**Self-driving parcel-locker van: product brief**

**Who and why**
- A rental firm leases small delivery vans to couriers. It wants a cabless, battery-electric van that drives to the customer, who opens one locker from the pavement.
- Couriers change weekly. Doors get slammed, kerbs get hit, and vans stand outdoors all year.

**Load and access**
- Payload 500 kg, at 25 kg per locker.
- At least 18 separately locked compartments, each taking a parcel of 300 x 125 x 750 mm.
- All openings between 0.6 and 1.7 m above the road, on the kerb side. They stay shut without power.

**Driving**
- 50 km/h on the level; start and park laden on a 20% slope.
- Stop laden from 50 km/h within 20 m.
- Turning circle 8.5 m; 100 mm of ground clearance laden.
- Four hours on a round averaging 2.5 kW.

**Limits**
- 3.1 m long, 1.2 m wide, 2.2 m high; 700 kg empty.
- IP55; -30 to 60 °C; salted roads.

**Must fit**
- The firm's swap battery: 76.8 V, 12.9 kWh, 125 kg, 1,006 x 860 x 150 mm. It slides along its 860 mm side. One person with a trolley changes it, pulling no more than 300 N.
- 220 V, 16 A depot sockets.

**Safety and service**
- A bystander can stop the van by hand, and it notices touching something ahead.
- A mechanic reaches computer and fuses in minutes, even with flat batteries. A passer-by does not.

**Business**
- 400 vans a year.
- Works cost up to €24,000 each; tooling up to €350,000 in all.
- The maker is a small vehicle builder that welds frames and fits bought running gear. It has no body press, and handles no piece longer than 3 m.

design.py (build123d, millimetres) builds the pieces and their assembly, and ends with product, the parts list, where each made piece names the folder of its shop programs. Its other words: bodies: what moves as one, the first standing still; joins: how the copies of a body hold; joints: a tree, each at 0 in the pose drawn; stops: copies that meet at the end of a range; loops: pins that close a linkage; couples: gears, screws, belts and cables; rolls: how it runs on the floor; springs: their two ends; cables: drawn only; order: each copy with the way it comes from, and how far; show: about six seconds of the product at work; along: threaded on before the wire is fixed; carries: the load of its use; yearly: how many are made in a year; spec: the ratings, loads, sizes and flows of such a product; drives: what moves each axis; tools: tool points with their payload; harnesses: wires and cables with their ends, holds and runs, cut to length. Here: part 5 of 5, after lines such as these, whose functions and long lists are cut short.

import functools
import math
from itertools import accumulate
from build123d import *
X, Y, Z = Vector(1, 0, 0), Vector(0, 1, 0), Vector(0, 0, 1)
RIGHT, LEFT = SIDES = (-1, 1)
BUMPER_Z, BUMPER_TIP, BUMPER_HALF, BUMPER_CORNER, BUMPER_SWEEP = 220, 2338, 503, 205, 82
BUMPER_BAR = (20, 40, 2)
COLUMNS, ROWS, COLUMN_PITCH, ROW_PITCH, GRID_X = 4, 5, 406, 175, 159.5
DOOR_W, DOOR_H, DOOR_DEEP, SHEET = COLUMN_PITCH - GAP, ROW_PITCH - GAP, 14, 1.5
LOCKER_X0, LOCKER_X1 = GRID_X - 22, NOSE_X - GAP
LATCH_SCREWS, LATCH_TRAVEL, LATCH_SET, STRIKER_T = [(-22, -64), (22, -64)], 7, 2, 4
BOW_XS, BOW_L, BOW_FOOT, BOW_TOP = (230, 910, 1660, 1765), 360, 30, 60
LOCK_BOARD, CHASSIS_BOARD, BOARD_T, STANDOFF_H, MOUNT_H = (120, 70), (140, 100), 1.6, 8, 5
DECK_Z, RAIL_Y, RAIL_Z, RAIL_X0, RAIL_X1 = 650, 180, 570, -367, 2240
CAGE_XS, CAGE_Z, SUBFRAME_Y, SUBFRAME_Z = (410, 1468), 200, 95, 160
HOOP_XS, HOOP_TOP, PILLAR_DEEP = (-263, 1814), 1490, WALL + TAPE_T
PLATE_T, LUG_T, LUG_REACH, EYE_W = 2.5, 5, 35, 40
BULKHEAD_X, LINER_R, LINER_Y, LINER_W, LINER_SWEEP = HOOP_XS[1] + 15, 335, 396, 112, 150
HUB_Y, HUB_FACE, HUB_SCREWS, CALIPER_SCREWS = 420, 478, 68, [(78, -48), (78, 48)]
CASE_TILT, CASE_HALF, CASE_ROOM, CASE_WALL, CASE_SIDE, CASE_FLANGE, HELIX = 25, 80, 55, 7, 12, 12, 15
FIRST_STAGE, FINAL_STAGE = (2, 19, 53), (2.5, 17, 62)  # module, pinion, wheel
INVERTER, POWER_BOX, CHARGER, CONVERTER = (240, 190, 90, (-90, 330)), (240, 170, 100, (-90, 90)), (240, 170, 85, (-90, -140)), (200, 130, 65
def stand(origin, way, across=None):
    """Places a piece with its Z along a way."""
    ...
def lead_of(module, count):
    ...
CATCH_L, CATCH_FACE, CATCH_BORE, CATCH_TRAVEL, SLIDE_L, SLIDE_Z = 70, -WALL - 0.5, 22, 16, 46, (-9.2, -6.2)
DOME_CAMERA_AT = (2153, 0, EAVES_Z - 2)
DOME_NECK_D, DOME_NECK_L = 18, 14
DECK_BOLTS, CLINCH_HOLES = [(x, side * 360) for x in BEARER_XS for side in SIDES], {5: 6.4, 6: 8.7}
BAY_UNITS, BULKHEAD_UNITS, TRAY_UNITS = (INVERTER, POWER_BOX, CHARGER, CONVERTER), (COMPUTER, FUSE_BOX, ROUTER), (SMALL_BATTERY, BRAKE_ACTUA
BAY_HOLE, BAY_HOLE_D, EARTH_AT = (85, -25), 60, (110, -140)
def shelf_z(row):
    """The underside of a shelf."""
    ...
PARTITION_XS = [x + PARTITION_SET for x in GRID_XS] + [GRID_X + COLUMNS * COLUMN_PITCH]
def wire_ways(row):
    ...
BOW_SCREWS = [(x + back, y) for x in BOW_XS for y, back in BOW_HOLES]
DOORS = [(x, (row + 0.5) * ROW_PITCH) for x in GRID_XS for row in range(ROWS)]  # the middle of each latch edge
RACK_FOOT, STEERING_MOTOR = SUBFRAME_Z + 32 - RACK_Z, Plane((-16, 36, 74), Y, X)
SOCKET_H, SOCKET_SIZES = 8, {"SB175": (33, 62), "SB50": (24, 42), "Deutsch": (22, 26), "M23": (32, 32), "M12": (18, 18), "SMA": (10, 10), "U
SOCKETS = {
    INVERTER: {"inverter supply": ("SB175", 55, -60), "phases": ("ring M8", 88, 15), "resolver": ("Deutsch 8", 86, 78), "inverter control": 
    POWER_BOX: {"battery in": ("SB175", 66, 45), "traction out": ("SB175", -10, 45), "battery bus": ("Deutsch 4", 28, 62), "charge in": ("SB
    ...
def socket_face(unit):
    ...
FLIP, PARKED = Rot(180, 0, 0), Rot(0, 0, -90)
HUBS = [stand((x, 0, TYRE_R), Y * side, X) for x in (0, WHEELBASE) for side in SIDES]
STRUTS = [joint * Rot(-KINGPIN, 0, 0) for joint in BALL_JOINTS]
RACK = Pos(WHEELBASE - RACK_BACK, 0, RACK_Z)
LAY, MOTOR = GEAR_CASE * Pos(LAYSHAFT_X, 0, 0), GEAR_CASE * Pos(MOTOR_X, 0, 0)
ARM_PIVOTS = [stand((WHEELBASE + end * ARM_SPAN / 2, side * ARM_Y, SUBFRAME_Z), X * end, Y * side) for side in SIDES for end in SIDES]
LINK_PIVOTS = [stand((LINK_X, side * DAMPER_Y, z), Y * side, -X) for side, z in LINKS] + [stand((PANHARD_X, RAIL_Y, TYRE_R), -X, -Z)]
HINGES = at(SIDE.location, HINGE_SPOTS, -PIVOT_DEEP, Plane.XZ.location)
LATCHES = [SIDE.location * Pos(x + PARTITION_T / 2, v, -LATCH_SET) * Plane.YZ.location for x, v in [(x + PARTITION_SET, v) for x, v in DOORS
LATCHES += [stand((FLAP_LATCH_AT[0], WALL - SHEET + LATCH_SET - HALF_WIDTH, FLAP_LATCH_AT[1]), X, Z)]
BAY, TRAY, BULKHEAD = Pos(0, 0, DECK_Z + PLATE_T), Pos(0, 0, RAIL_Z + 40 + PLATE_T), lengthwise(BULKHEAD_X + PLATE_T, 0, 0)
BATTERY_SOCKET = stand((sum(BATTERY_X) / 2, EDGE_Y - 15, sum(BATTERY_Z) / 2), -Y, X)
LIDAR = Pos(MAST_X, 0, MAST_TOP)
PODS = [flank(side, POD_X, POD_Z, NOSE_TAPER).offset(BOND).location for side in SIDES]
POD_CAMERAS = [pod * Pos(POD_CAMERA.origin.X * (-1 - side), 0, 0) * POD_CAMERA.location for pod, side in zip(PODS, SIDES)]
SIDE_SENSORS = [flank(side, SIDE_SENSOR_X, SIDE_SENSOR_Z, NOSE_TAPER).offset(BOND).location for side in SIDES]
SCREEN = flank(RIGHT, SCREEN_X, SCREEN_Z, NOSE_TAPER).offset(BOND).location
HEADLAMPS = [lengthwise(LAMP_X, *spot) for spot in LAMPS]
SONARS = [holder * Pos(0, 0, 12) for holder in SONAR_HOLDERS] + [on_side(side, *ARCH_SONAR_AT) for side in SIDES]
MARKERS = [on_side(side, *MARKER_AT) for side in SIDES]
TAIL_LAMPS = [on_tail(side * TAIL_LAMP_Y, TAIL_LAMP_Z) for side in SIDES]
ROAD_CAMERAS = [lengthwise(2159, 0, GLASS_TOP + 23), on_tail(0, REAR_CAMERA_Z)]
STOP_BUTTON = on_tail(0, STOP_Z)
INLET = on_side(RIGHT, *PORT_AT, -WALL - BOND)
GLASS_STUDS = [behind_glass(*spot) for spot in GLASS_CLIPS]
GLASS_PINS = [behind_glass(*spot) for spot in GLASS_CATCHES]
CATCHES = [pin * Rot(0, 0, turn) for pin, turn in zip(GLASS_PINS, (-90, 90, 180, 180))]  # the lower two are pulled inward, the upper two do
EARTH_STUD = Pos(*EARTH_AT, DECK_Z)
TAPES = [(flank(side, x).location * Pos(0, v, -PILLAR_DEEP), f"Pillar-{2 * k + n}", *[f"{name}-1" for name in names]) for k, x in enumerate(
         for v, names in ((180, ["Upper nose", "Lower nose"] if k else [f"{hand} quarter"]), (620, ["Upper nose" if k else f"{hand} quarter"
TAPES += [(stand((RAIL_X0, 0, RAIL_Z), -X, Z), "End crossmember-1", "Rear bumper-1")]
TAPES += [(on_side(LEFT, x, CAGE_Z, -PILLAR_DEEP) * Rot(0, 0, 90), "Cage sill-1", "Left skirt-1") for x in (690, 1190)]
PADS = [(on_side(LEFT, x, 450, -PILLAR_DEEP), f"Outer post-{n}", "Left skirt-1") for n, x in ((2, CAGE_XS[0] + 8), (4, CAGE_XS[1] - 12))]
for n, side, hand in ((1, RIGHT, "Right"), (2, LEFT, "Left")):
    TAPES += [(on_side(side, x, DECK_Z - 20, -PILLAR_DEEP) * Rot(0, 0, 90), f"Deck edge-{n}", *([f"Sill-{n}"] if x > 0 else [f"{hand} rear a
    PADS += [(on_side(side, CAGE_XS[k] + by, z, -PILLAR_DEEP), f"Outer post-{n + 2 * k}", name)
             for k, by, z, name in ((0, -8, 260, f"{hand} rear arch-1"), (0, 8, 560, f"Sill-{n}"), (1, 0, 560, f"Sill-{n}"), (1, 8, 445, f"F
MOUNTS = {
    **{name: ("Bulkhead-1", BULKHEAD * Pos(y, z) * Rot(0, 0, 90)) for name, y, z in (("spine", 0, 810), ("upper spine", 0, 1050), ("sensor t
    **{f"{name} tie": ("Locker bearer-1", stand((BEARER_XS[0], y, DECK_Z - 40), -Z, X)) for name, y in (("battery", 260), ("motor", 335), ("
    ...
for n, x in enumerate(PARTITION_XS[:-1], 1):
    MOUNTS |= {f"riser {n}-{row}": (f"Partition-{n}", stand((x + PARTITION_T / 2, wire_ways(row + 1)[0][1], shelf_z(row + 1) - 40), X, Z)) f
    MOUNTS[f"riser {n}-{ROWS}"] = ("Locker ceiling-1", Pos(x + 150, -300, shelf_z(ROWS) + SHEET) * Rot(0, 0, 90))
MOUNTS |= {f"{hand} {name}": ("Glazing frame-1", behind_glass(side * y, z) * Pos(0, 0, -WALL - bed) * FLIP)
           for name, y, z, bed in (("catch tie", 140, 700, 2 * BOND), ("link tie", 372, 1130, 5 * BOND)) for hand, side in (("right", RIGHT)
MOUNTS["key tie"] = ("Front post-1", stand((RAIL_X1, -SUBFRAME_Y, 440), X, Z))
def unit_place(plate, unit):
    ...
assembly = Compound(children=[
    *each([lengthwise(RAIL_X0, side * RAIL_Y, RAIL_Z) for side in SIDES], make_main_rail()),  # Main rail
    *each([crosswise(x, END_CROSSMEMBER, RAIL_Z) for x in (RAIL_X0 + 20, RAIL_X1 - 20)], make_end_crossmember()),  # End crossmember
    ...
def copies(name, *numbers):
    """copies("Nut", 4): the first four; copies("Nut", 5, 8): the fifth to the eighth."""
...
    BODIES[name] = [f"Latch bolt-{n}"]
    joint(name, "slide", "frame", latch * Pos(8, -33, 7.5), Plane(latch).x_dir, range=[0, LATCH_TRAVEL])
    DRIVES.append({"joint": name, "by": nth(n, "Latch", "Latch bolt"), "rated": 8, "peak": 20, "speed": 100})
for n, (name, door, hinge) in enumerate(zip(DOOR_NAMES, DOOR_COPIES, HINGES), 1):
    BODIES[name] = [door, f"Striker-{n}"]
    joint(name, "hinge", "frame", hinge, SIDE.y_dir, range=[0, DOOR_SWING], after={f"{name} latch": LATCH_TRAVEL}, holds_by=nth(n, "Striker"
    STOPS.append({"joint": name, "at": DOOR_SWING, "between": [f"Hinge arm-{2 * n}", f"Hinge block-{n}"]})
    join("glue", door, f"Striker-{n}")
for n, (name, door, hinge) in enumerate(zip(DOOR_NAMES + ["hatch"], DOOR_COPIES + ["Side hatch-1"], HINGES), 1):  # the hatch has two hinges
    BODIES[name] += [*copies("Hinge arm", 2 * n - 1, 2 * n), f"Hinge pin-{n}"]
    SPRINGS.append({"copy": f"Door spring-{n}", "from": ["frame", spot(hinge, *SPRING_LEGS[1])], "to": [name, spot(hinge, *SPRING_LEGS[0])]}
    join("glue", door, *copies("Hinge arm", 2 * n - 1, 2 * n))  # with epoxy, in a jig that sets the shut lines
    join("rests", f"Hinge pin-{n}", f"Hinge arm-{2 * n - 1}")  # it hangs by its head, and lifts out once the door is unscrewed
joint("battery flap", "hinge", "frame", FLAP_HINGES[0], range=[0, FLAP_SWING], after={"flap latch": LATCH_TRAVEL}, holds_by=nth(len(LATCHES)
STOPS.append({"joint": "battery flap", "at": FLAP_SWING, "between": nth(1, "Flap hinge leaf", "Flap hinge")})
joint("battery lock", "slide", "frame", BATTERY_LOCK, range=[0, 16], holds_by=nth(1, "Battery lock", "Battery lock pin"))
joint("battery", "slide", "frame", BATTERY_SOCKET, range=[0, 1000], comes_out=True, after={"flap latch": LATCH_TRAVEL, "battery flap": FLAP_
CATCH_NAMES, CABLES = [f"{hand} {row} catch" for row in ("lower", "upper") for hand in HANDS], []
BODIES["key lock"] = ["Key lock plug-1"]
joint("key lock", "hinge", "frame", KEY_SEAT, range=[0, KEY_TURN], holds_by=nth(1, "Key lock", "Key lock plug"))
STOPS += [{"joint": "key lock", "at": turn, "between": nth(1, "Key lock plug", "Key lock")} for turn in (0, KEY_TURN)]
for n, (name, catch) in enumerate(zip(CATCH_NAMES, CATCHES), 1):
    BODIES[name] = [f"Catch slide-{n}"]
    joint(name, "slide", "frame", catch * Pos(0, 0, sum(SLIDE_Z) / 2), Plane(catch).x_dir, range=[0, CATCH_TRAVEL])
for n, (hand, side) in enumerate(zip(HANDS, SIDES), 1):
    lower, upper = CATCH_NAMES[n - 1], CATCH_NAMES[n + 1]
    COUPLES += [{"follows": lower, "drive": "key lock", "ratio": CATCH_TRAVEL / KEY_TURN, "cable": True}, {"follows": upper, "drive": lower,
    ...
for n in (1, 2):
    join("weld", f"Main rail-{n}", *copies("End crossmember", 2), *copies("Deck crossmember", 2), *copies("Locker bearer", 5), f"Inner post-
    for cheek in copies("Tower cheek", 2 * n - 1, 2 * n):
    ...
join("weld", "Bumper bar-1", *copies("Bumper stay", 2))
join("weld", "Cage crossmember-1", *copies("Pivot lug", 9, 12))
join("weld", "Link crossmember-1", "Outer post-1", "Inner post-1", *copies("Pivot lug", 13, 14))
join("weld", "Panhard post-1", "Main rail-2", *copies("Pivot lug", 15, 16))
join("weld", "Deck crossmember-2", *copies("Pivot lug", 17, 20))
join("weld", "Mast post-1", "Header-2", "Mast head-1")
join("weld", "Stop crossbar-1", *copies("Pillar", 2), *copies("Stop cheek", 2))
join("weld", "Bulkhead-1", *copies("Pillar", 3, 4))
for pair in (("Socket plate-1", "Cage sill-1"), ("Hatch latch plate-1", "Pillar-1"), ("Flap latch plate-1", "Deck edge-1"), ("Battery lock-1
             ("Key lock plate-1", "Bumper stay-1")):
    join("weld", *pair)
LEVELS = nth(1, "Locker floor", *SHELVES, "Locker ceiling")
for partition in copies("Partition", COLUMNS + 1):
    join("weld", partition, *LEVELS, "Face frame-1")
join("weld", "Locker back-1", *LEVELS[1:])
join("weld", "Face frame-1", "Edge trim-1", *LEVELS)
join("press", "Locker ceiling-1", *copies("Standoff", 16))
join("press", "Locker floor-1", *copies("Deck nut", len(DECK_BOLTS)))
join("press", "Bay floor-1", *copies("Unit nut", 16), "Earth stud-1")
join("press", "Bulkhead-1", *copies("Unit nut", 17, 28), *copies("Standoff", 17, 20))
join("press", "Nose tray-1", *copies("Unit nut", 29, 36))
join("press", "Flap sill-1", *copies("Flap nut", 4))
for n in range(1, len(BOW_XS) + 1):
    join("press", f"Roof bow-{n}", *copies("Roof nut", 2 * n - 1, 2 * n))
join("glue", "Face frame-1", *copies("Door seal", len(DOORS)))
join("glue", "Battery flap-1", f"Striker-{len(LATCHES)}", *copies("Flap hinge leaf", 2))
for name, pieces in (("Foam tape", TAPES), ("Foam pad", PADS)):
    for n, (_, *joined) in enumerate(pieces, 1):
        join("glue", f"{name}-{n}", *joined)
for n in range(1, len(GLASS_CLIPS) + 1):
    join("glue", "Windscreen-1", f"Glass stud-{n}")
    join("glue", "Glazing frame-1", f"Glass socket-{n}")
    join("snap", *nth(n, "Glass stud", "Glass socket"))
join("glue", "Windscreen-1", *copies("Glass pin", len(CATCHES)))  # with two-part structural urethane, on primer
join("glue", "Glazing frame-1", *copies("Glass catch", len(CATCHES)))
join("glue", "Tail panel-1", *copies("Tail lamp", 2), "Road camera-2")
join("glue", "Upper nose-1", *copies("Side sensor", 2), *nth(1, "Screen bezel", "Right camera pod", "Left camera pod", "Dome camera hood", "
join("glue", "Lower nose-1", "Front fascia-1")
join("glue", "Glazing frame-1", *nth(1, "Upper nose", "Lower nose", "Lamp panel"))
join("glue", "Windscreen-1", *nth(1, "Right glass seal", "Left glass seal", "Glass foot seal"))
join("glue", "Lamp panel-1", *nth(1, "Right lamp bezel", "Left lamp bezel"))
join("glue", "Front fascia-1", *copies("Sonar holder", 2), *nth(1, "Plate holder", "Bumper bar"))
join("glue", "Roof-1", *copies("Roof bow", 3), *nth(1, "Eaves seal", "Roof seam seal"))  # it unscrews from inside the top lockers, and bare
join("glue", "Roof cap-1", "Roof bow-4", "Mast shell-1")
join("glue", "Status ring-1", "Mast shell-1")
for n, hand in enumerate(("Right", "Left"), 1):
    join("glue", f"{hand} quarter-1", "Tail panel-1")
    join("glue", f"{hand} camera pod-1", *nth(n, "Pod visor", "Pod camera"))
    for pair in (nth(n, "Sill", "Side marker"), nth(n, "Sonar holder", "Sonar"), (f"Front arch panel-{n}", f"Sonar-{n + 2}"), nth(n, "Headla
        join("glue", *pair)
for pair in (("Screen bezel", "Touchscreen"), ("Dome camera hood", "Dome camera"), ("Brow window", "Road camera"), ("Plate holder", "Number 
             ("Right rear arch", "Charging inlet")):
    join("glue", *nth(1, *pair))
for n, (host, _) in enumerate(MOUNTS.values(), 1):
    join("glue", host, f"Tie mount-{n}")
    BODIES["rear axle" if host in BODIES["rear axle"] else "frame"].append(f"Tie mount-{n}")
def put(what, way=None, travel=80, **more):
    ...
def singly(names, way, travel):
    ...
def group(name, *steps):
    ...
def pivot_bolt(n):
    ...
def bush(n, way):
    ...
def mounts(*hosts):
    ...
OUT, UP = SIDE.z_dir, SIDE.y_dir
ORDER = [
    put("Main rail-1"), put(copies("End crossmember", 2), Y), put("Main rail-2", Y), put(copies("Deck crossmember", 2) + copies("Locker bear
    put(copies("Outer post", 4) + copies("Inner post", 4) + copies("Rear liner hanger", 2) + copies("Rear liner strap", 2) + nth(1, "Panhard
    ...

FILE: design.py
for n, (hand, side, strut) in enumerate(zip(HANDS, SIDES, STRUTS), 1):
    up, out = Plane(strut).z_dir, Y * side
    ORDER += [
        group(f"{hand} knuckle", put(KNUCKLES[n - 1]), put(nth(n + 2, "Hub bearing", "Hub flange"), out), put(f"Brake disc-{n + 2}", out), put(f"Front caliper-{n}", X, 60),
              put(copies("Front hub screw", 6 * n - 5, 6 * n), -out, 100)),
        put(nth(n, "Strut tube", "Strut rod", "Strut mount", "Front spring"), -up, 100), put(copies("Strut nut", 3 * n - 2, 3 * n), up, 20), put(f"@{hand} knuckle", -up, 100),
        put(f"Strut bolt-{n}", X, 90), put(f"Pinch washer-{n}", -X, 30), put(f"Pinch nut-{n}", -X, 30), put(f"Tie rod bolt-{n}", path=[Z * 65, -X * 120, out * 300]),
        group(f"{hand} arm", put(f"Lower arm-{n}"), put(copies("Arm sleeve", 2 * n - 1, 2 * n), -out), bush(2 * n - 1, -X), bush(2 * n, X), put(nth(n, "Ball joint", "Ball stud"), Z),
              put(copies("Ball joint screw", 2 * n - 1, 2 * n), Z, 20)),
        put(f"@{hand} arm", -Z), *pivot_bolt(2 * n - 1), *pivot_bolt(2 * n), put(f"Ball stud nut-{n}", path=[Z * 20, -out * 60, X * 220, out * 300]),
    ]
ORDER += [
    group("differential", put(["Differential-1", *copies("Side gear", 2)]), put("Final gear-1", Y, 130), put(copies("Final gear screw", 6), Y, 45),
          put(nth(1, "Differential bearing inner", "Differential bearing outer"), -Y), put(nth(2, "Differential bearing inner", "Differential bearing outer"), Y)),
    group("gear train", put("Layshaft-1"), put("Gear key-1", Plane(LAY).x_dir), put("First gear-1", Y), put("Gear spacer-1", Y), put("Layshaft bearing inner-1", -Y),
          put("Layshaft bearing inner-2", Y), put("@differential", -Plane(LAY).x_dir)),
    # The roller bearings come apart: each outer ring, with its rollers, is pressed into its empty half of the case, which lies on the press's table
    *[group(f"{hand} case", put(CASES[n - 1]), put(f"Layshaft bearing outer-{n}", Y * -side)) for n, (hand, side) in enumerate(zip(HANDS, SIDES), 1)],
    group("motor", put(nth(1, "Traction motor stator", "Traction motor rotor")), put("Pinion key-1", Plane(LAY).x_dir), put("Motor pinion-1", -Y), put("Pinion washer-1", -Y), put("Pinion screw-1", -Y)),
    *[group(f"{hand} tube", put(f"Axle tube-{n}"), put(copies("Axle bracket", 2 * n - 1, 2 * n), Y * side, 180), *([put("Panhard bracket-1", -X)] if side == RIGHT else []),
            put(f"Hub plate-{n}", Y * side), put(f"Tube flange-{n}", Y * -side), put(f"Shaft seal-{n}", Y * -side)) for n, (hand, side) in enumerate(zip(HANDS, SIDES), 1)],
    group("axle", put("@left case"), put(copies("Case dowel", 2), -Y), put("@gear train", -Y, 160),
          put("@motor", Y, 80, lead=-lead_of(*FIRST_STAGE[:2]), at=MOTOR.position), put(copies("Motor screw", 5), -Y, 40), put("@right case", -Y, 100), put(copies("Case screw", 8) + ["Oil plug-1"], -Y, 30),
          put(copies("Plug ring", 6), -Y, 20), put(copies("Screw plug", 6), -Y, 20),
          *[step for n, (hand, out) in enumerate(zip(HANDS, (-Y, Y)), 1) for step in (
              put(f"@{hand} tube", out), *singly(copies("Tube screw", 6 * n - 5, 6 * n), out, 30), put(f"Half shaft-{n}", out, 480), put(nth(n, "Hub bearing", "Hub flange"), out),
              put(f"Brake disc-{n}", out), put(f"Rear caliper-{n}", X, 60), *singly(copies("Rear hub screw", 6 * n - 5, 6 * n), -out, 28))]),
    put("@axle", -Z, 400),
]
for n in (1, 2):
    ORDER += [put([*nth(n, "Damper tube", "Damper rod", "Damper ball", "Rear spring"), f"Damper ball-{n + 2}"], -X, 100), *pivot_bolt(n + 8), *pivot_bolt(n + 10)]
for n, (name, piece, pivot) in enumerate(zip(LINK_NAMES, LINK_COPIES, LINK_PIVOTS), 1):
    ORDER += [group(name, put(piece), bush(n + 4, Plane(pivot).z_dir), bush(n + 8, Plane(pivot).z_dir)), put(f"@{name}", Z if n == 3 else -Z, 60), *pivot_bolt(n + 4),
              *(pivot_bolt(n + 12) if n < 4 else [put("Panhard bolt-1", -X, 65)])]
ORDER += [
    *mounts("Bulkhead", "Locker bearer", "Main rail", "Nose tray", "Cage sill", "Outer post", "Bay floor", "Axle tube", "Front post"),
    put(nth(1, "Key lock", "Key lock plug"), Z, 30), put(copies("Key lock screw", 2), -Z, 15),
    put(["Loom grommet-1", "Earth nut-1", *copies("Slot edging", 2)], Z, 30), put("Battery socket-1", -Y), put(copies("Socket screw", 4), -Y, 15),
    put(nth(1, "Inverter", "Power box", "Charger", "Converter", "Auxiliary battery", "Brake actuator"), Z),
    put(copies("Unit screw", 16) + copies("Unit screw", 29, 36), Z, 15), put(nth(1, "Computer", "Fuse box", "Router", "Chassis board"), X, 60),
    put(copies("Unit screw", 17, 28) + copies("Board screw", 17, 20), X, 15),
    group("lockers", put("Locker floor-1"), put(copies("Deck nut", len(DECK_BOLTS)), Z), put(copies("Partition", COLUMNS + 1), Z), put(nth(1, *SHELVES), -Y, 1100), put("Locker ceiling-1", Z), put("Face frame-1", OUT, 40),
          put("Edge trim-1", OUT, 40), put("Locker back-1", Y), put(copies("Standoff", 16), -Z, 20), *singly(copies("Grommet", len(DOORS)), Z, 30), put(copies("Lock board", COLUMNS), Z),
          *mounts("Partition", "Locker ceiling"), put(copies("Board screw", 16), Z, 10), put(copies("Latch", len(DOORS)) + copies("Latch bolt", len(DOORS)), X, 40),
          put(copies("Latch screw", 2 * len(DOORS)), path=[-X * 80, OUT * 100]), put(copies("Door seal", len(DOORS)), OUT, 40)),
    put("@lockers", Z, 1200), *singly(copies("Deck bolt", len(DECK_BOLTS)), -Z, 100),
    put(copies("Latch", 21, 22) + copies("Latch bolt", 21, 22), X, 40), *singly(copies("Latch screw", 41, 44), -X, 60),
]
for n in range(1, len(HINGES) + 1):
    ORDER += [group(f"hinge {n}", put(f"Hinge block-{n}"), put([f"Door spring-{n}", *copies("Hinge arm", 2 * n - 1, 2 * n)], OUT, 30), put(f"Hinge pin-{n}", UP, 180)),
              put(f"@hinge {n}", OUT, 40), put(copies("Hinge screw", 2 * n - 1, 2 * n), OUT, 30)]
ORDER += [
    put("Traction battery-1", -Y, 1000, aside={"Battery lock pin-1": X * 16}),
    put(copies("Flap hinge", 2) + copies("Flap hinge leaf", 2), -Y), put(copies("Flap screw", 4), -Y, 15),
    group("flap", put("Battery flap-1"), put("Striker-22", Y)), put("@flap", -Y, aside={"Latch bolt-22": Z * LATCH_TRAVEL}),
    *[put(f"{name}-{n}", Plane(place).z_dir, 30) for name, pieces in (("Foam tape", TAPES), ("Foam pad", PADS)) for n, (place, *_) in enumerate(pieces, 1)],
    group("dome", put("Dome camera hood-1"), put("Dome camera-1", -Z)),
    group("nose", put("Glazing frame-1"), *[put(f"Glass socket-{n}", -Plane(stud).z_dir, 30) for n, stud in enumerate(GLASS_STUDS, 1)],
          *[put(nth(n, "Glass catch", "Catch slide"), -Plane(catch).z_dir, 30) for n, catch in enumerate(CATCHES, 1)], *mounts("Glazing frame"),
          put("Upper nose-1", X, 500), put("Lower nose-1", X, 600), put("Lamp panel-1", X, 200),
          put(nth(1, "Right lamp bezel", "Left lamp bezel"), -X, 120), put("Brow window-1", X), put(copies("Headlamp", 2) + copies("Headlamp lens", 2) + ["Road camera-1"], -X),
          put(copies("Lamp screw", 6), -X, 15), put("@dome", X), put(nth(1, "Screen bezel", "Right camera pod", "Side sensor", "Side sensor window"), Plane(SCREEN).z_dir),
          put(["Left camera pod-1", *nth(2, "Side sensor", "Side sensor window")], Plane(PODS[1]).z_dir), put("Touchscreen-1", -Plane(SCREEN).z_dir),
          *[put(f"{name}-{n}", Plane(places[n - 1]).z_dir, 50) for name, places in (("Pod camera", POD_CAMERAS), ("Pod visor", PODS)) for n in (1, 2)]),
    put("@nose", X, 650), group("windscreen", put("Windscreen-1"), put(nth(1, "Right glass seal", "Left glass seal"), X, 250), put("Glass foot seal-1", -Z, 20),
                                  *[put(f"{name}-{n}", -Plane(place).z_dir, 30) for name, places in (("Glass stud", GLASS_STUDS), ("Glass pin", GLASS_PINS)) for n, place in enumerate(places, 1)]),
    group("tail", put("Tail panel-1"), *mounts("Tail panel"), *[put(f"Tail lamp-{n}", Plane(lamp).z_dir) for n, lamp in enumerate(TAIL_LAMPS, 1)],
          put("Emergency stop button-1", Plane(STOP_BUTTON).z_dir), put("Stop button nut-1", -Plane(STOP_BUTTON).z_dir), put("Road camera-2", -Plane(ROAD_CAMERAS[1]).z_dir)),
    put("Right quarter-1", -Y, 200), put("Left quarter-1", Y, 200), put("@tail", -X, 150),
    *[group(f"bow {n}", put(f"Roof bow-{n}"), put(copies("Roof nut", 2 * n - 1, 2 * n), Z, 20)) for n in range(1, len(BOW_XS) + 1)],
    group("roof", put("Roof-1"), *singly(["@bow 1", "@bow 2", "@bow 3", "Eaves seal-1"], -Z, 120), put("Roof seam seal-1", X, 20)),
    put("@bow 4", Z, 120), put("Roof cap-1", Z, 300), put("@roof", Z, 120), put(copies("Roof screw", len(BOW_SCREWS)), path=[-Z * 80, -X * 18, -Y * 700]), put("Mast shell-1", Z, 220),
    group("lidar", put("Lidar seat-1"), put(nth(1, "Lidar housing", "Lidar rotor"), Z), put(copies("Lidar screw", 3), -Z, 20), put(copies("Cap post", 3), Z, 20)), put("@lidar", Z), put(copies("Mast screw", 2), Z, 20),
    put("Status ring-1", Z, 150), put("Ring cap-1", Z, 100), put(copies("Cap sleeve", 3), Z, 20), put(copies("Cap screw", 3), Z, 20),
    put("@windscreen", path=[Vector(16, 0, 5), X * 250], aside={f"Catch slide-{n}": Plane(catch).x_dir * CATCH_TRAVEL for n, catch in enumerate(CATCHES, 1)}),
    group("fascia", put("Front fascia-1"), put(copies("Sonar holder", 2), -X), put("Plate holder-1", X), put([*copies("Sonar", 2), "Number plate-1"], X)), put("@fascia", X, 350), put("Bumper strip-1", X, 300),
    put("Rear bumper-1", -X, 120), group("arch", put("Right rear arch-1"), put(nth(1, "Charging inlet", "Charging cap"), Y)), put("@arch", -Y),
    put(nth(1, "Sill", "Front arch panel"), -Y), put([*nth(2, "Sill", "Front arch panel"), *nth(1, "Left rear arch", "Left skirt")], Y), put(["Side marker-1", "Sonar-3"], -Y), put(["Side marker-2", "Sonar-4"], Y),
]
for n, (name, door) in enumerate(zip(DOOR_NAMES, DOOR_COPIES), 1):
    ORDER += [group(name, put(door), put(f"Striker-{n}", -OUT, 30)), put(f"@{name}", OUT, 60, aside={f"Latch bolt-{n}": UP * LATCH_TRAVEL})]
for n, (name, out) in enumerate(zip(WHEEL_NAMES, (-Y, Y, -Y, Y)), 1):
    ORDER += [put(nth(n, "Rim", "Tyre"), out, 200), put(copies("Wheel nut", 4 * n - 3, 4 * n), out, 25), group(f"{name} cover", put(f"Wheel cover-{n}"), put(f"Wheel cross-{n}", -out)), put(f"@{name} cover", out)]

# ======== Wiring
# 76.8 V, 150 A fused: battery > socket > power box > inverter (98 A, 250 A peak) > traction motor; power box > converter (13 A); inlet 220 V 16 A > charger > power box (43 A).
# 13.8 V, 72 A: converter and auxiliary battery > fuse box > steering gear (40 A fuse), brake actuator (30 A), computer (15 A), chassis board (7.5 A), lock boards (3 A).
# Both supplies float; mains earth is strapped to the frame. The inverter reads the resolver and the winding's thermistor;
# the brake actuator reads the four wheel encoders and drives both parking brakes; the steering gear has its own driver and encoder.
# The computer feeds and reads lidar, radars, cameras, touchscreen and router. One CAN bus joins it to the chassis board and the drives, another to the lock boards.
# The chassis board switches lamps, hatch and flap, and reads sonars and bumper strip. The stop button lies in series with the contactors' coils.
# Its second contact tells the chassis board, which has the brake actuator stop the van and set the parking brakes.
CHASSIS_PLUGS = {
    "J1": {"board supply": "+12V +12V GND GND"},
    "J2": {"computer bus": "CANH CANL", "brake bus": "CANH CANL", "power box control": "CANH CANL +12V GND COIL CONTACTOR", "stop button": "+12V COIL STOPPED GND", "bumper strip": "EDGE GND"},
    "J3": {f"{hand} {lamp}": nets.format(hand.upper()) for lamp, nets in (("headlamp", "+12V {0}_HEAD {0}"), ("tail lamp", "+12V TAIL BRAKE {}"), ("marker", "+12V TAIL")) for hand in HANDS},
    "J4": {f"sonar {n}": f"+12V ECHO{n} GND" for n in range(1, 5)},
    "J5": {"flap latch": "+12V FLAP FLAP_SHUT GND", "hatch latch": "+12V HATCH HATCH_SHUT GND"}}
LOCK_BUS, LATCH_NETS = "+12V GND CANH CANL", "+12V LATCH{0} SHUT{0} GND"
COLOURS = {"+12V": "red", "GND": "black", "CANH": "yellow", "CANL": "green", "L": "brown", "N": "blue", "PE": "green-yellow"}
BUNDLES = {name: across for across, names in ((27, ["spine"]), (21, ["socket tie", "post tie", "battery tie", "motor tie", "tray", *[f"bearer {n}" for n in range(1, 6)]]), (14, ["tray end", "bay floor", "sensor tie"]),
                                              (6, ["resolver tie", "flap tie", *[f"riser {n}-0" for n in range(1, COLUMNS + 1)]]), (3, ["upper tail"])) for name in names}
# The free lengths of each harness, run after run
CUT_LENGTHS = {
    "Battery cable": [185, 175, 460, 440, 265, 280, 320],
    "Inverter cable": [265],
    "Motor cable": [250, 400],
    "Resolver cable": [435, 385],
    "Charger cable": [215],
    "Converter cable": [445],
    "Mains cable": [495, 350],
    "Earth strap": [95],
    "Main loom": [250, 285, 370, 420, 420, 420, 205, 375, 415, 315, 250, 310, 270, 235, 205, 315, 250, 305, 310, 360, 380, 215, 210, 240, 305, 230, 365, 225, 400, 160, 205, 500, 540, 255, 275, 500,
                  360, 680, 500, 210, 225, 260, 225, 320, 360, 335, 275, 420, 235, 225, 320, 415, 385, 275, 420],
    "Sensor loom": [150, 135, 175, 305, 355, 390, 365, 220, 195, 285, 220, 195, 285, 195, 205, 245, 220, 305, 215, 265],
    "Router cable": [250],
    "Right brake loom": [215, 220, 205, 180, 280, 300, 315, 445, 425, 420, 420, 485, 225, 205, 330],
    "Left brake loom": [330, 345, 340, 180, 280, 300, 315, 445, 425, 420, 420, 485, 225, 205, 330],
    "Latch loom": [85, 185, 120, 85, 185, 110, 85, 185, 115, 85, 185, 110, 85, 270, 120],
    "Locker bus": [375],
    "Locker feed": [530, 425, 260, 270, 165],
}
ENDS, HOLDS, HARNESSES = {}, {}, []


def end(name, copy, by, place, **more):
    """The cable leaves along the place's Z, and its pins stand along Y."""
    ENDS[name] = {"on": copy, "by": by, "at": place.position, "out": Plane(place).z_dir, "row": Plane(place).y_dir, **more}


def behind(place, deep):
    return place * Pos(0, 0, -deep) * FLIP


def tie(name, copy, place, along):
    HOLDS[name] = {"tie": copy, "at": place, "along": along}


def fork(name, place, along):
    HOLDS[name] = {"at": place, "along": along}


def fan(hold, *ends):
    return [[hold, name] for name in ends]


def wires(size, start, stop, nets, amps, colour=None):
    return [[net, f"{start}.{pin}", f"{stop}.{pin}", f"{size} {colour or COLOURS[net]}", amps] for pin, net in enumerate(nets.split(), 1)]


def cable(size, start, stop, nets, amps=0.1, first=1, onto=1):
    cores = [[net, str(first + k), str(onto + k), COLOURS.get(net, ("white", "grey", "violet", "pink", "brown", "blue", "red", "black")[k]), 0.05 if "CAN" in net else amps] for k, net in enumerate(nets.split())]
    return {"kind": f"{len(cores)}x{size} cable", "from": start, "to": stop, "cores": cores}


def ready_made(kind, d, start, stop):
    return {"kind": kind, "d": d, "from": start, "to": stop}


def harness(name, after, runs, single=(), cables=(), cut=None, cover=None):
    lengths, laid = iter(CUT_LENGTHS.get(cut or name, [])), []
    for run in runs:
        laid.append([item for stop in run[:-1] for item in ([stop, next(lengths, 0)] if isinstance(stop, str) else [stop])] + run[-1:])
    names = [stop for run in runs for stop in run if isinstance(stop, str)]
    HARNESSES.append({"name": name, "after": after, "ends": {k: ENDS[k] for k in names if k in ENDS}, "holds": {k: HOLDS[k] for k in names if k in HOLDS},
                      "runs": [{"via": run, "cover": cover} for run in laid] if cover else laid, "wires": list(single), "cables": list(cables)})


for unit, plate, copy in zip(BAY_UNITS + BULKHEAD_UNITS + TRAY_UNITS, [BAY] * 4 + [BULKHEAD] * 3 + [TRAY] * 2,
                             nth(1, "Inverter", "Power box", "Charger", "Converter", "Computer", "Fuse box", "Router", "Auxiliary battery", "Brake actuator")):
    for name, (plug, u, v) in SOCKETS[unit].items():
        end(name, copy, plug, unit_place(plate, unit) * socket_face(unit).location * Pos(u, v, SOCKET_H), keyed="coded housing")
ENDS["phases"].update(out=X, pitch=28)
for n, (name, (host, place)) in enumerate(MOUNTS.items(), 1):
    tie(name, f"Tie mount-{n}", spot(place, z=MOUNT_H + BUNDLES.get(name, 10) / 2), Plane(place).x_dir)
for name in ("tail", "upper tail"):
    HOLDS[name]["after"] = "@tail"
for ref in CHASSIS_PLUGS:
    ENDS[ref] = {"board": "Chassis board-1", "ref": ref}

# ---- Traction
HEAVY, PACK = "35 mm2 silicone", "B+ B-"
end("battery poles", "Battery socket-1", "lead", BATTERY_SOCKET * stand((-60, 8, 24), -X, Z), pitch=16)
end("battery signals", "Battery socket-1", "lead", BATTERY_SOCKET * stand((-60, -20, 24), -X, Z))
end("motor", "Traction motor stator-1", "lead", MOTOR * stand((92, -64, CASE_HALF + 150), X, Y), pitch=16)
end("motor resolver", "Traction motor stator-1", "lead", MOTOR * stand((92, -84, CASE_HALF + 182), X, Y))
end("inlet", "Charging inlet-1", "screw", behind(INLET, 50))
fork("battery fork", (85, 240, 790), Z)
harness("Battery cable", "Chassis board-1", [*fan("socket tie", "battery poles", "battery signals"), ["socket tie", (500, 485, 300), "post tie", (390, 380, 590), "battery tie", (95, 255, 640), "battery fork"],
                                             ["battery fork", (30, 190, 900), "battery in"], ["battery fork", (-20, 200, 900), "battery bus"]],
        wires(HEAVY, "battery poles", "battery in", PACK, 111, "orange"), [cable("0.5 screened", "battery signals", "battery bus", LOCK_BUS)])
harness("Inverter cable", "Chassis board-1", [["traction out", (-70, 205, 900), "inverter supply"]], wires(HEAVY, "traction out", "inverter supply", PACK, 98, "orange"))
harness("Motor cable", "Chassis board-1", [["phases", (75, 345, 700), "motor tie", (345, 290, 520), "motor"]], wires(HEAVY, "phases", "motor", "U V W", 95, "orange"))
harness("Resolver cable", "Chassis board-1", [["resolver", (45, 410, 850), (90, 400, 660), "resolver tie", (335, 335, 530), "motor resolver"]],
        cables=[cable("0.34 screened", "resolver", "motor resolver", "R1 R2 S1 S3 S2 S4 T1 T2")])
harness("Charger cable", "Chassis board-1", [["charger out", (-24, -30, 850), "charge in"]], wires("16 mm2 silicone", "charger out", "charge in", PACK, 43, "orange"))
harness("Converter cable", "Chassis board-1", [["converter feed", (-100, -140, 860), "converter in"]], wires("2 mm2 silicone", "converter feed", "converter in", PACK, 13, "orange"))
harness("Mains cable", "Chassis board-1", [["mains in", (35, -230, 880), (85, -290, 660), "inlet tie", (330, -350, 510), "inlet"]], cables=[cable("2.5", "mains in", "inlet", "L N PE", 15)])
end("charger earth", "Charger-1", "lead", unit_place(BAY, CHARGER) * stand((CHARGER[0] / 2 - 18, 0, 16), X, Z))
end("frame earth", "Earth stud-1", "ring M6", EARTH_STUD * stand((0, 0, PLATE_T), -X, -Y))
harness("Earth strap", "Chassis board-1", [["charger earth", "frame earth"]], wires("4 mm2", "charger earth", "frame earth", "PE", 0))

# ---- Main loom: down the bulkhead, forward over the nose tray, and back under the lockers to the rear bay
end("steering supply", "Steering gear-1", "SB50", RACK * STEERING_MOTOR.location * Pos(0, 14, 170 + SOCKET_H) * Rot(0, 0, 90))
end("steering bus", "Steering gear-1", "Deutsch 2", RACK * STEERING_MOTOR.location * Pos(0, -18, 170 + SOCKET_H))

end("bumper strip", "Bumper strip-1", "bullet", stand((BUMPER_TIP + BUMPER_BAR[0] / 2, 0, BUMPER_Z), -X, Z), pitch=5)
end("stop button", "Emergency stop button-1", "Deutsch 4", behind(STOP_BUTTON, 40))
end("rear camera", "Road camera-2", "SMA", behind(ROAD_CAMERAS[1], 46))
for n, (name, latch) in enumerate(zip(LATCH_NAMES, LATCHES), 1):
    end(name, f"Latch-{n}", "lead", latch * stand((0, -80, 7), -Y, Z))
for n, sonar in enumerate(SONARS, 1):
    end(f"sonar {n}", f"Sonar-{n}", "Superseal 3", behind(sonar, 26))
fork("bay", (*BAY_HOLE, 720), Z)
tie("bumper tie", "Front post-1", (RAIL_X1 - 20, 24 - SUBFRAME_Y, 340), Z)
MAIN_RUNS = [["upper spine", "spine", (1850, -20, 650), "bearer 5", "bearer 4", "bearer 3", "bearer 2", "bearer 1", (95, BAY_HOLE[1], 625), "bay", (30, BAY_HOLE[1], 770), "bay floor", (-335, 0, 760), "tail", "upper tail"],
             *fan("spine", *CHASSIS_PLUGS, "board supply", "fuse box feed", "buffer feed", "steering feed", "brake feed", "computer feed"),
             *fan("upper spine", "computer supply", "computer bus", "rear camera port"), ["spine", (1875, 20, 670), "tray", "tray end", (2275, -30, 560), "bumper tie", "bumper strip"],
             ["tray", (2070, 30, 760), (2090, 60, 870), "buffer"], *fan("tray", "brake supply", "brake bus"), *[["bearer 5", (1990, 20, 440), name] for name in ("steering supply", "steering bus")],
             ["bearer 3", (946, -100, 625), "flap tie", "flap latch"], ["bay", (60, -250, 850), "converter out"], ["bay", (-40, -20, 870), "power box control"],
             ["bay", (50, 200, 950), "inverter control"], ["bay floor", (-270, -250, 780), "hatch latch"], ["tail", (-265, 0, 1090), "stop button"], ["upper tail", (-320, 28, 1350), (-240, 12, 1415), "rear camera"]]
for n, (hand, side) in enumerate(zip(HANDS, SIDES), 1):
    end(f"{hand} headlamp", f"Headlamp-{n}", "Superseal 3", behind(HEADLAMPS[n - 1], 62))
    end(f"{hand} tail lamp", f"Tail lamp-{n}", "Superseal 4", behind(TAIL_LAMPS[n - 1], 20))
    end(f"{hand} marker", f"Side marker-{n}", "Superseal 2", behind(MARKERS[n - 1], 16))
    MAIN_RUNS += [["tray end", (2245, side * 90, 625), f"{hand} tray", (2150, side * 300, 670), f"{hand} headlamp"], [f"{hand} tray", (2215, side * 330, 510), f"sonar {n}"],
                  ["bay floor", (-262, side * 200, 740), f"{hand} tail lamp"], ["bearer 5", (1715, side * 110, 625), f"{hand} sill tie"], *fan(f"{hand} sill tie", f"{hand} marker"),
                  [f"{hand} sill tie", (1560, side * 380, 570), f"sonar {n + 2}"]]
MAIN_CABLES = [cable("0.5 twisted", "brake bus", "steering bus", "CANH CANL"), cable("0.5 twisted", "power box control", "inverter control", "CANH CANL +12V GND"),
               ready_made("coax", 2.8, "rear camera port", "rear camera")]
for ref, loads in CHASSIS_PLUGS.items():
    for (name, nets), first in zip(loads.items(), accumulate((len(nets.split()) for nets in loads.values()), initial=1)):
        MAIN_CABLES.append(cable("0.75" if ref == "J1" else "0.5 twisted" if "CAN" in nets else "0.5", ref, name, nets, 4 if ref == "J1" else 2.1 if "HEAD" in nets else 0.5, first))
harness("Main loom", "Chassis board-1", MAIN_RUNS,
        [wire for size, *link in ((16, "converter out", "fuse box feed", "+12V GND", 43), (16, "buffer", "buffer feed", "+12V GND", 43), (6, "steering feed", "steering supply", "+12V GND", 33),
                                  (4, "brake feed", "brake supply", "+12V GND", 25), (2, "computer feed", "computer supply", "+12V GND", 10)) for wire in wires(f"{size} mm2 silicone", *link)], MAIN_CABLES, cover="ties")

# ---- Sensors
end("lidar", "Lidar housing-1", "lead", behind(LIDAR, 0))
end("front camera", "Road camera-1", "SMA", behind(ROAD_CAMERAS[0], 46))
end("dome camera", "Dome camera-1", "SMA", stand(Vector(DOME_CAMERA_AT) + Vector(7 - DOME_NECK_D / 2, 0, -21), -X, Y))
end("touchscreen", "Touchscreen-1", "USB-C", behind(SCREEN, 26))
tie("mast foot", "Mast post-1", (BULKHEAD_X + 15, 19, 1560), Z)
tie("mast tie", "Mast post-1", (BULKHEAD_X + 15, 19, 1690), Z)
SENSOR_CABLES = {"lidar": ("Ethernet and power cable", 5), "front camera": ("coax", 2.8), "dome camera": ("coax", 2.8), "touchscreen": ("USB cable", 4.5)}
SENSOR_RUNS = [["sensor tie", "mast foot", "mast tie", (1800, 22, 1764), "lidar"], *fan("sensor tie", "front camera", "dome camera"), ["right header tie", (1900, -370, 1350), "touchscreen"]]
for n, (hand, side) in enumerate(zip(HANDS, SIDES), 1):
    end(f"{hand} camera", f"Pod camera-{n}", "lead", behind(POD_CAMERAS[n - 1], -2))
    end(f"{hand} radar", f"Side sensor-{n}", "M8 4", behind(SIDE_SENSORS[n - 1], 16))
    tie(f"{hand} header tie", "Header-2", (BULKHEAD_X + 6, side * 260, HOOP_TOP + 15), Y)
    SENSOR_CABLES |= {f"{hand} camera": ("coax", 2.8), f"{hand} radar": ("sensor cable", 4.5)}
    SENSOR_RUNS += [["sensor tie", (1875, 40 + side * 70, 1495), f"{hand} header tie"], *fan(f"{hand} header tie", f"{hand} camera", f"{hand} radar")]
harness("Sensor loom", "@nose", SENSOR_RUNS + fan("sensor tie", *[f"{name} port" for name in SENSOR_CABLES]),
        cables=[ready_made(*kind, f"{name} port", name) for name, kind in SENSOR_CABLES.items()])
harness("Router cable", "Chassis board-1", [["router port", "router"]], cables=[ready_made("Ethernet and power cable", 5, "router port", "router")])

# ---- Brakes: hoses, wheel encoders and the parking brake of each side
for n, (hand, side) in enumerate(zip(HANDS, SIDES), 1):
    def here(x, y, z):
        return x, side * y, z
    front, rear = HUBS[n + 1], HUBS[n - 1]
    end("front caliper", f"Front caliper-{n}", "fitting", front * Pos(112, 0, HUB_Y - 18) * FLIP)
    end("rear caliper", f"Rear caliper-{n}", "fitting", rear * Pos(112, side * 16, HUB_Y - 52) * FLIP)
    end("parking brake", f"Rear caliper-{n}", "Superseal 2", rear * Pos(112, -side * 10, HUB_Y - 52) * FLIP)
    end("front encoder", f"Hub bearing-{n + 2}", "lead", front * stand((-44, 0, HUB_Y + 7), -X, Z))
    end("rear encoder", f"Hub bearing-{n}", "lead", rear * stand((0, side * 44, HUB_Y + 7), Y * side, Z))
    for k, x in enumerate((1790, 1360, 950, 545, 140)):
        tie(f"rail {k}", f"Main rail-{n}", here(x, RAIL_Y - 28, RAIL_Z), X)
    tie("strut tie", f"Strut tube-{n}", spot(STRUTS[n - 1], 0, 28, 290), Plane(STRUTS[n - 1]).z_dir)
    harness(f"{hand.title()} brake loom", "Chassis board-1",
            [*fan("rail 0", f"{hand} front port", f"{hand} rear port", f"{hand} wheels"),
             ["rail 0", here(1715, 115, 545), f"{hand} arch tie", here(1780, 255, 490), "strut tie", here(1890, 300, 320), "front caliper"], ["strut tie", here(1820, 300, 335), here(1780, 385, 270), "front encoder"],
             ["rail 0", "rail 1", "rail 2", "rail 3", "rail 4", here(-10, 110, 500), here(0, 100, 370), f"{hand} axle tie"], *fan(f"{hand} axle tie", "rear caliper", "parking brake"),
             [f"{hand} axle tie", here(70, 290, 225), here(20, 390, 175), "rear encoder"]],
            cables=[*[ready_made("braided PTFE brake hose", 6, f"{hand} {axle} port", f"{axle} caliper") for axle in ("front", "rear")],
                    cable("0.34 twisted", f"{hand} wheels", "front encoder", "FRONT+ FRONT-"), cable("0.34 twisted", f"{hand} wheels", "rear encoder", "REAR+ REAR-", first=3),
                    cable("1", f"{hand} wheels", "parking brake", "PARK+ PARK-", 6, 5)])

# ---- Lockers: a loom for each column of latches, and the bus from board to board
CEILING = shelf_z(ROWS) + SHEET
for n, x in enumerate(PARTITION_XS[:-1], 1):
    runs, names = [], LATCH_NAMES[ROWS * (n - 1):ROWS * n]
    ENDS.update({f"bus in {n}": {"board": f"Lock board-{n}", "ref": "J1"}, f"bus out {n}": {"board": f"Lock board-{n}", "ref": "J2"}})
    for row, name in enumerate(names):
        ENDS[f"channel {row}"] = {"board": f"Lock board-{n}", "ref": f"J{row + 3}", "keyed": "numbered sleeve"}
        runs += [[name, f"riser {n}-{row}", *[(*wire_ways(ROWS)[n - 1], CEILING + 25), (x + 70, -340, CEILING + 62)] * (row == ROWS - 1), f"riser {n}-{row + 1}"], [f"riser {n}-{ROWS}", f"channel {row}"]]
    harness(f"Latch loom {n}", "Latch screw-1", runs, cables=[cable("0.25", f"channel {row}", name, LATCH_NETS.format(row), 0.5) for row, name in enumerate(names)], cut="Latch loom", cover="ties")
    if n > 1:
        harness(f"Locker bus {n - 1}", "Latch screw-1", [[f"bus out {n}", (x - 50, -215, CEILING + 55), f"bus in {n - 1}"]],
                cables=[cable("0.75 twisted", f"bus out {n}", f"bus in {n - 1}", LOCK_BUS, 2.2)], cut="Locker bus")
harness("Locker feed", "Deck bolt-10", [["locker feed", (1970, 0, 1030), "feed tie"], ["locker bus", (1975, -80, 1110), "feed tie"],
                                       ["feed tie", "upper feed tie", (1850, -215, 1530), "ceiling tie", (1620, -190, CEILING + 60), f"bus in {COLUMNS}"]],
        cables=[cable("0.75", "locker feed", f"bus in {COLUMNS}", "+12V GND", 2.2), cable("0.5 twisted", "locker bus", f"bus in {COLUMNS}", "CANH CANL", onto=3)])


def parked(item):
    """Turns every point and direction from the van's own axes to those of the floor."""
    if isinstance(item, (Vector, tuple)):
        return (PARKED * Pos(item)).position
    if isinstance(item, dict):
        return {key: parked(value) for key, value in item.items()}
    return [parked(value) for value in item] if isinstance(item, list) else item


product = {
    "name": "X3 autonomous delivery van with parcel lockers",
    "yearly": 400,
    "pieces": PIECES, "bodies": BODIES, "joins": JOINS, "joints": parked(JOINTS), "loops": parked(LOOPS), "stops": STOPS, "couples": COUPLES, "springs": parked(SPRINGS), "drives": DRIVES,
    "cables": parked(CABLES),
    "rolls": {"along": parked(X), "wheels": [[name, f"Tyre-{n}"] for n, name in enumerate(WHEEL_NAMES, 1)], "driven_by": WHEEL_NAMES[1]},
    "tools": [{"on": "Second shelf-1", "at": parked(((LOCKER_X0 + LOCKER_X1) / 2, 0, shelf_z(2) + SHEET)), "payload_kg": 500}],  # 25 kg in each locker, here at their middle
    "carries": [{"on": LEVELS[:-1], "newtons": 4900}],
    "order": parked(ORDER), "harnesses": parked(HARNESSES),
    "show": [{"move": dict.fromkeys(LATCH_NAMES[:len(DOORS)], LATCH_TRAVEL), "seconds": 0.2},
             {"move": dict.fromkeys(DOOR_NAMES[:len(DOORS)], 90), "seconds": 0.8},
             {"move": dict.fromkeys(DOOR_NAMES[:len(DOORS)], 0), "seconds": 0.7},
             {"move": dict.fromkeys(LATCH_NAMES[:len(DOORS)], 0), "seconds": 0.2},
             {"move": {"differential": 200, "lidar": 1080}, "seconds": 1.4},
             {"move": {"steering": 50, "right lower arm": 0.9, "left lower arm": 0.9, "lidar": 1440}, "seconds": 0.6},
             {"move": {"steering": -50, "lidar": 1800}, "seconds": 0.9},
             {"move": {"steering": 0, "right lower arm": 0, "left lower arm": 0, "differential": 360, "lidar": 2160}, "seconds": 0.8},
             {"move": {"door 14 latch": LATCH_TRAVEL}, "seconds": 0.2},
             {"move": {"door 14": 95}, "seconds": 0.7},
             {"move": {"door 14": 0}, "seconds": 0.6},
             {"move": {"door 14 latch": 0}, "seconds": 0.2}],
    "spec": {"size": [1080, 2770, 1930], "grams": 630000, "volts": 76.8, "watts": 2500, "run_hours": 4, "ip": 55, "use": "vehicle, outdoor", "celsius": [-30, 60]},
}
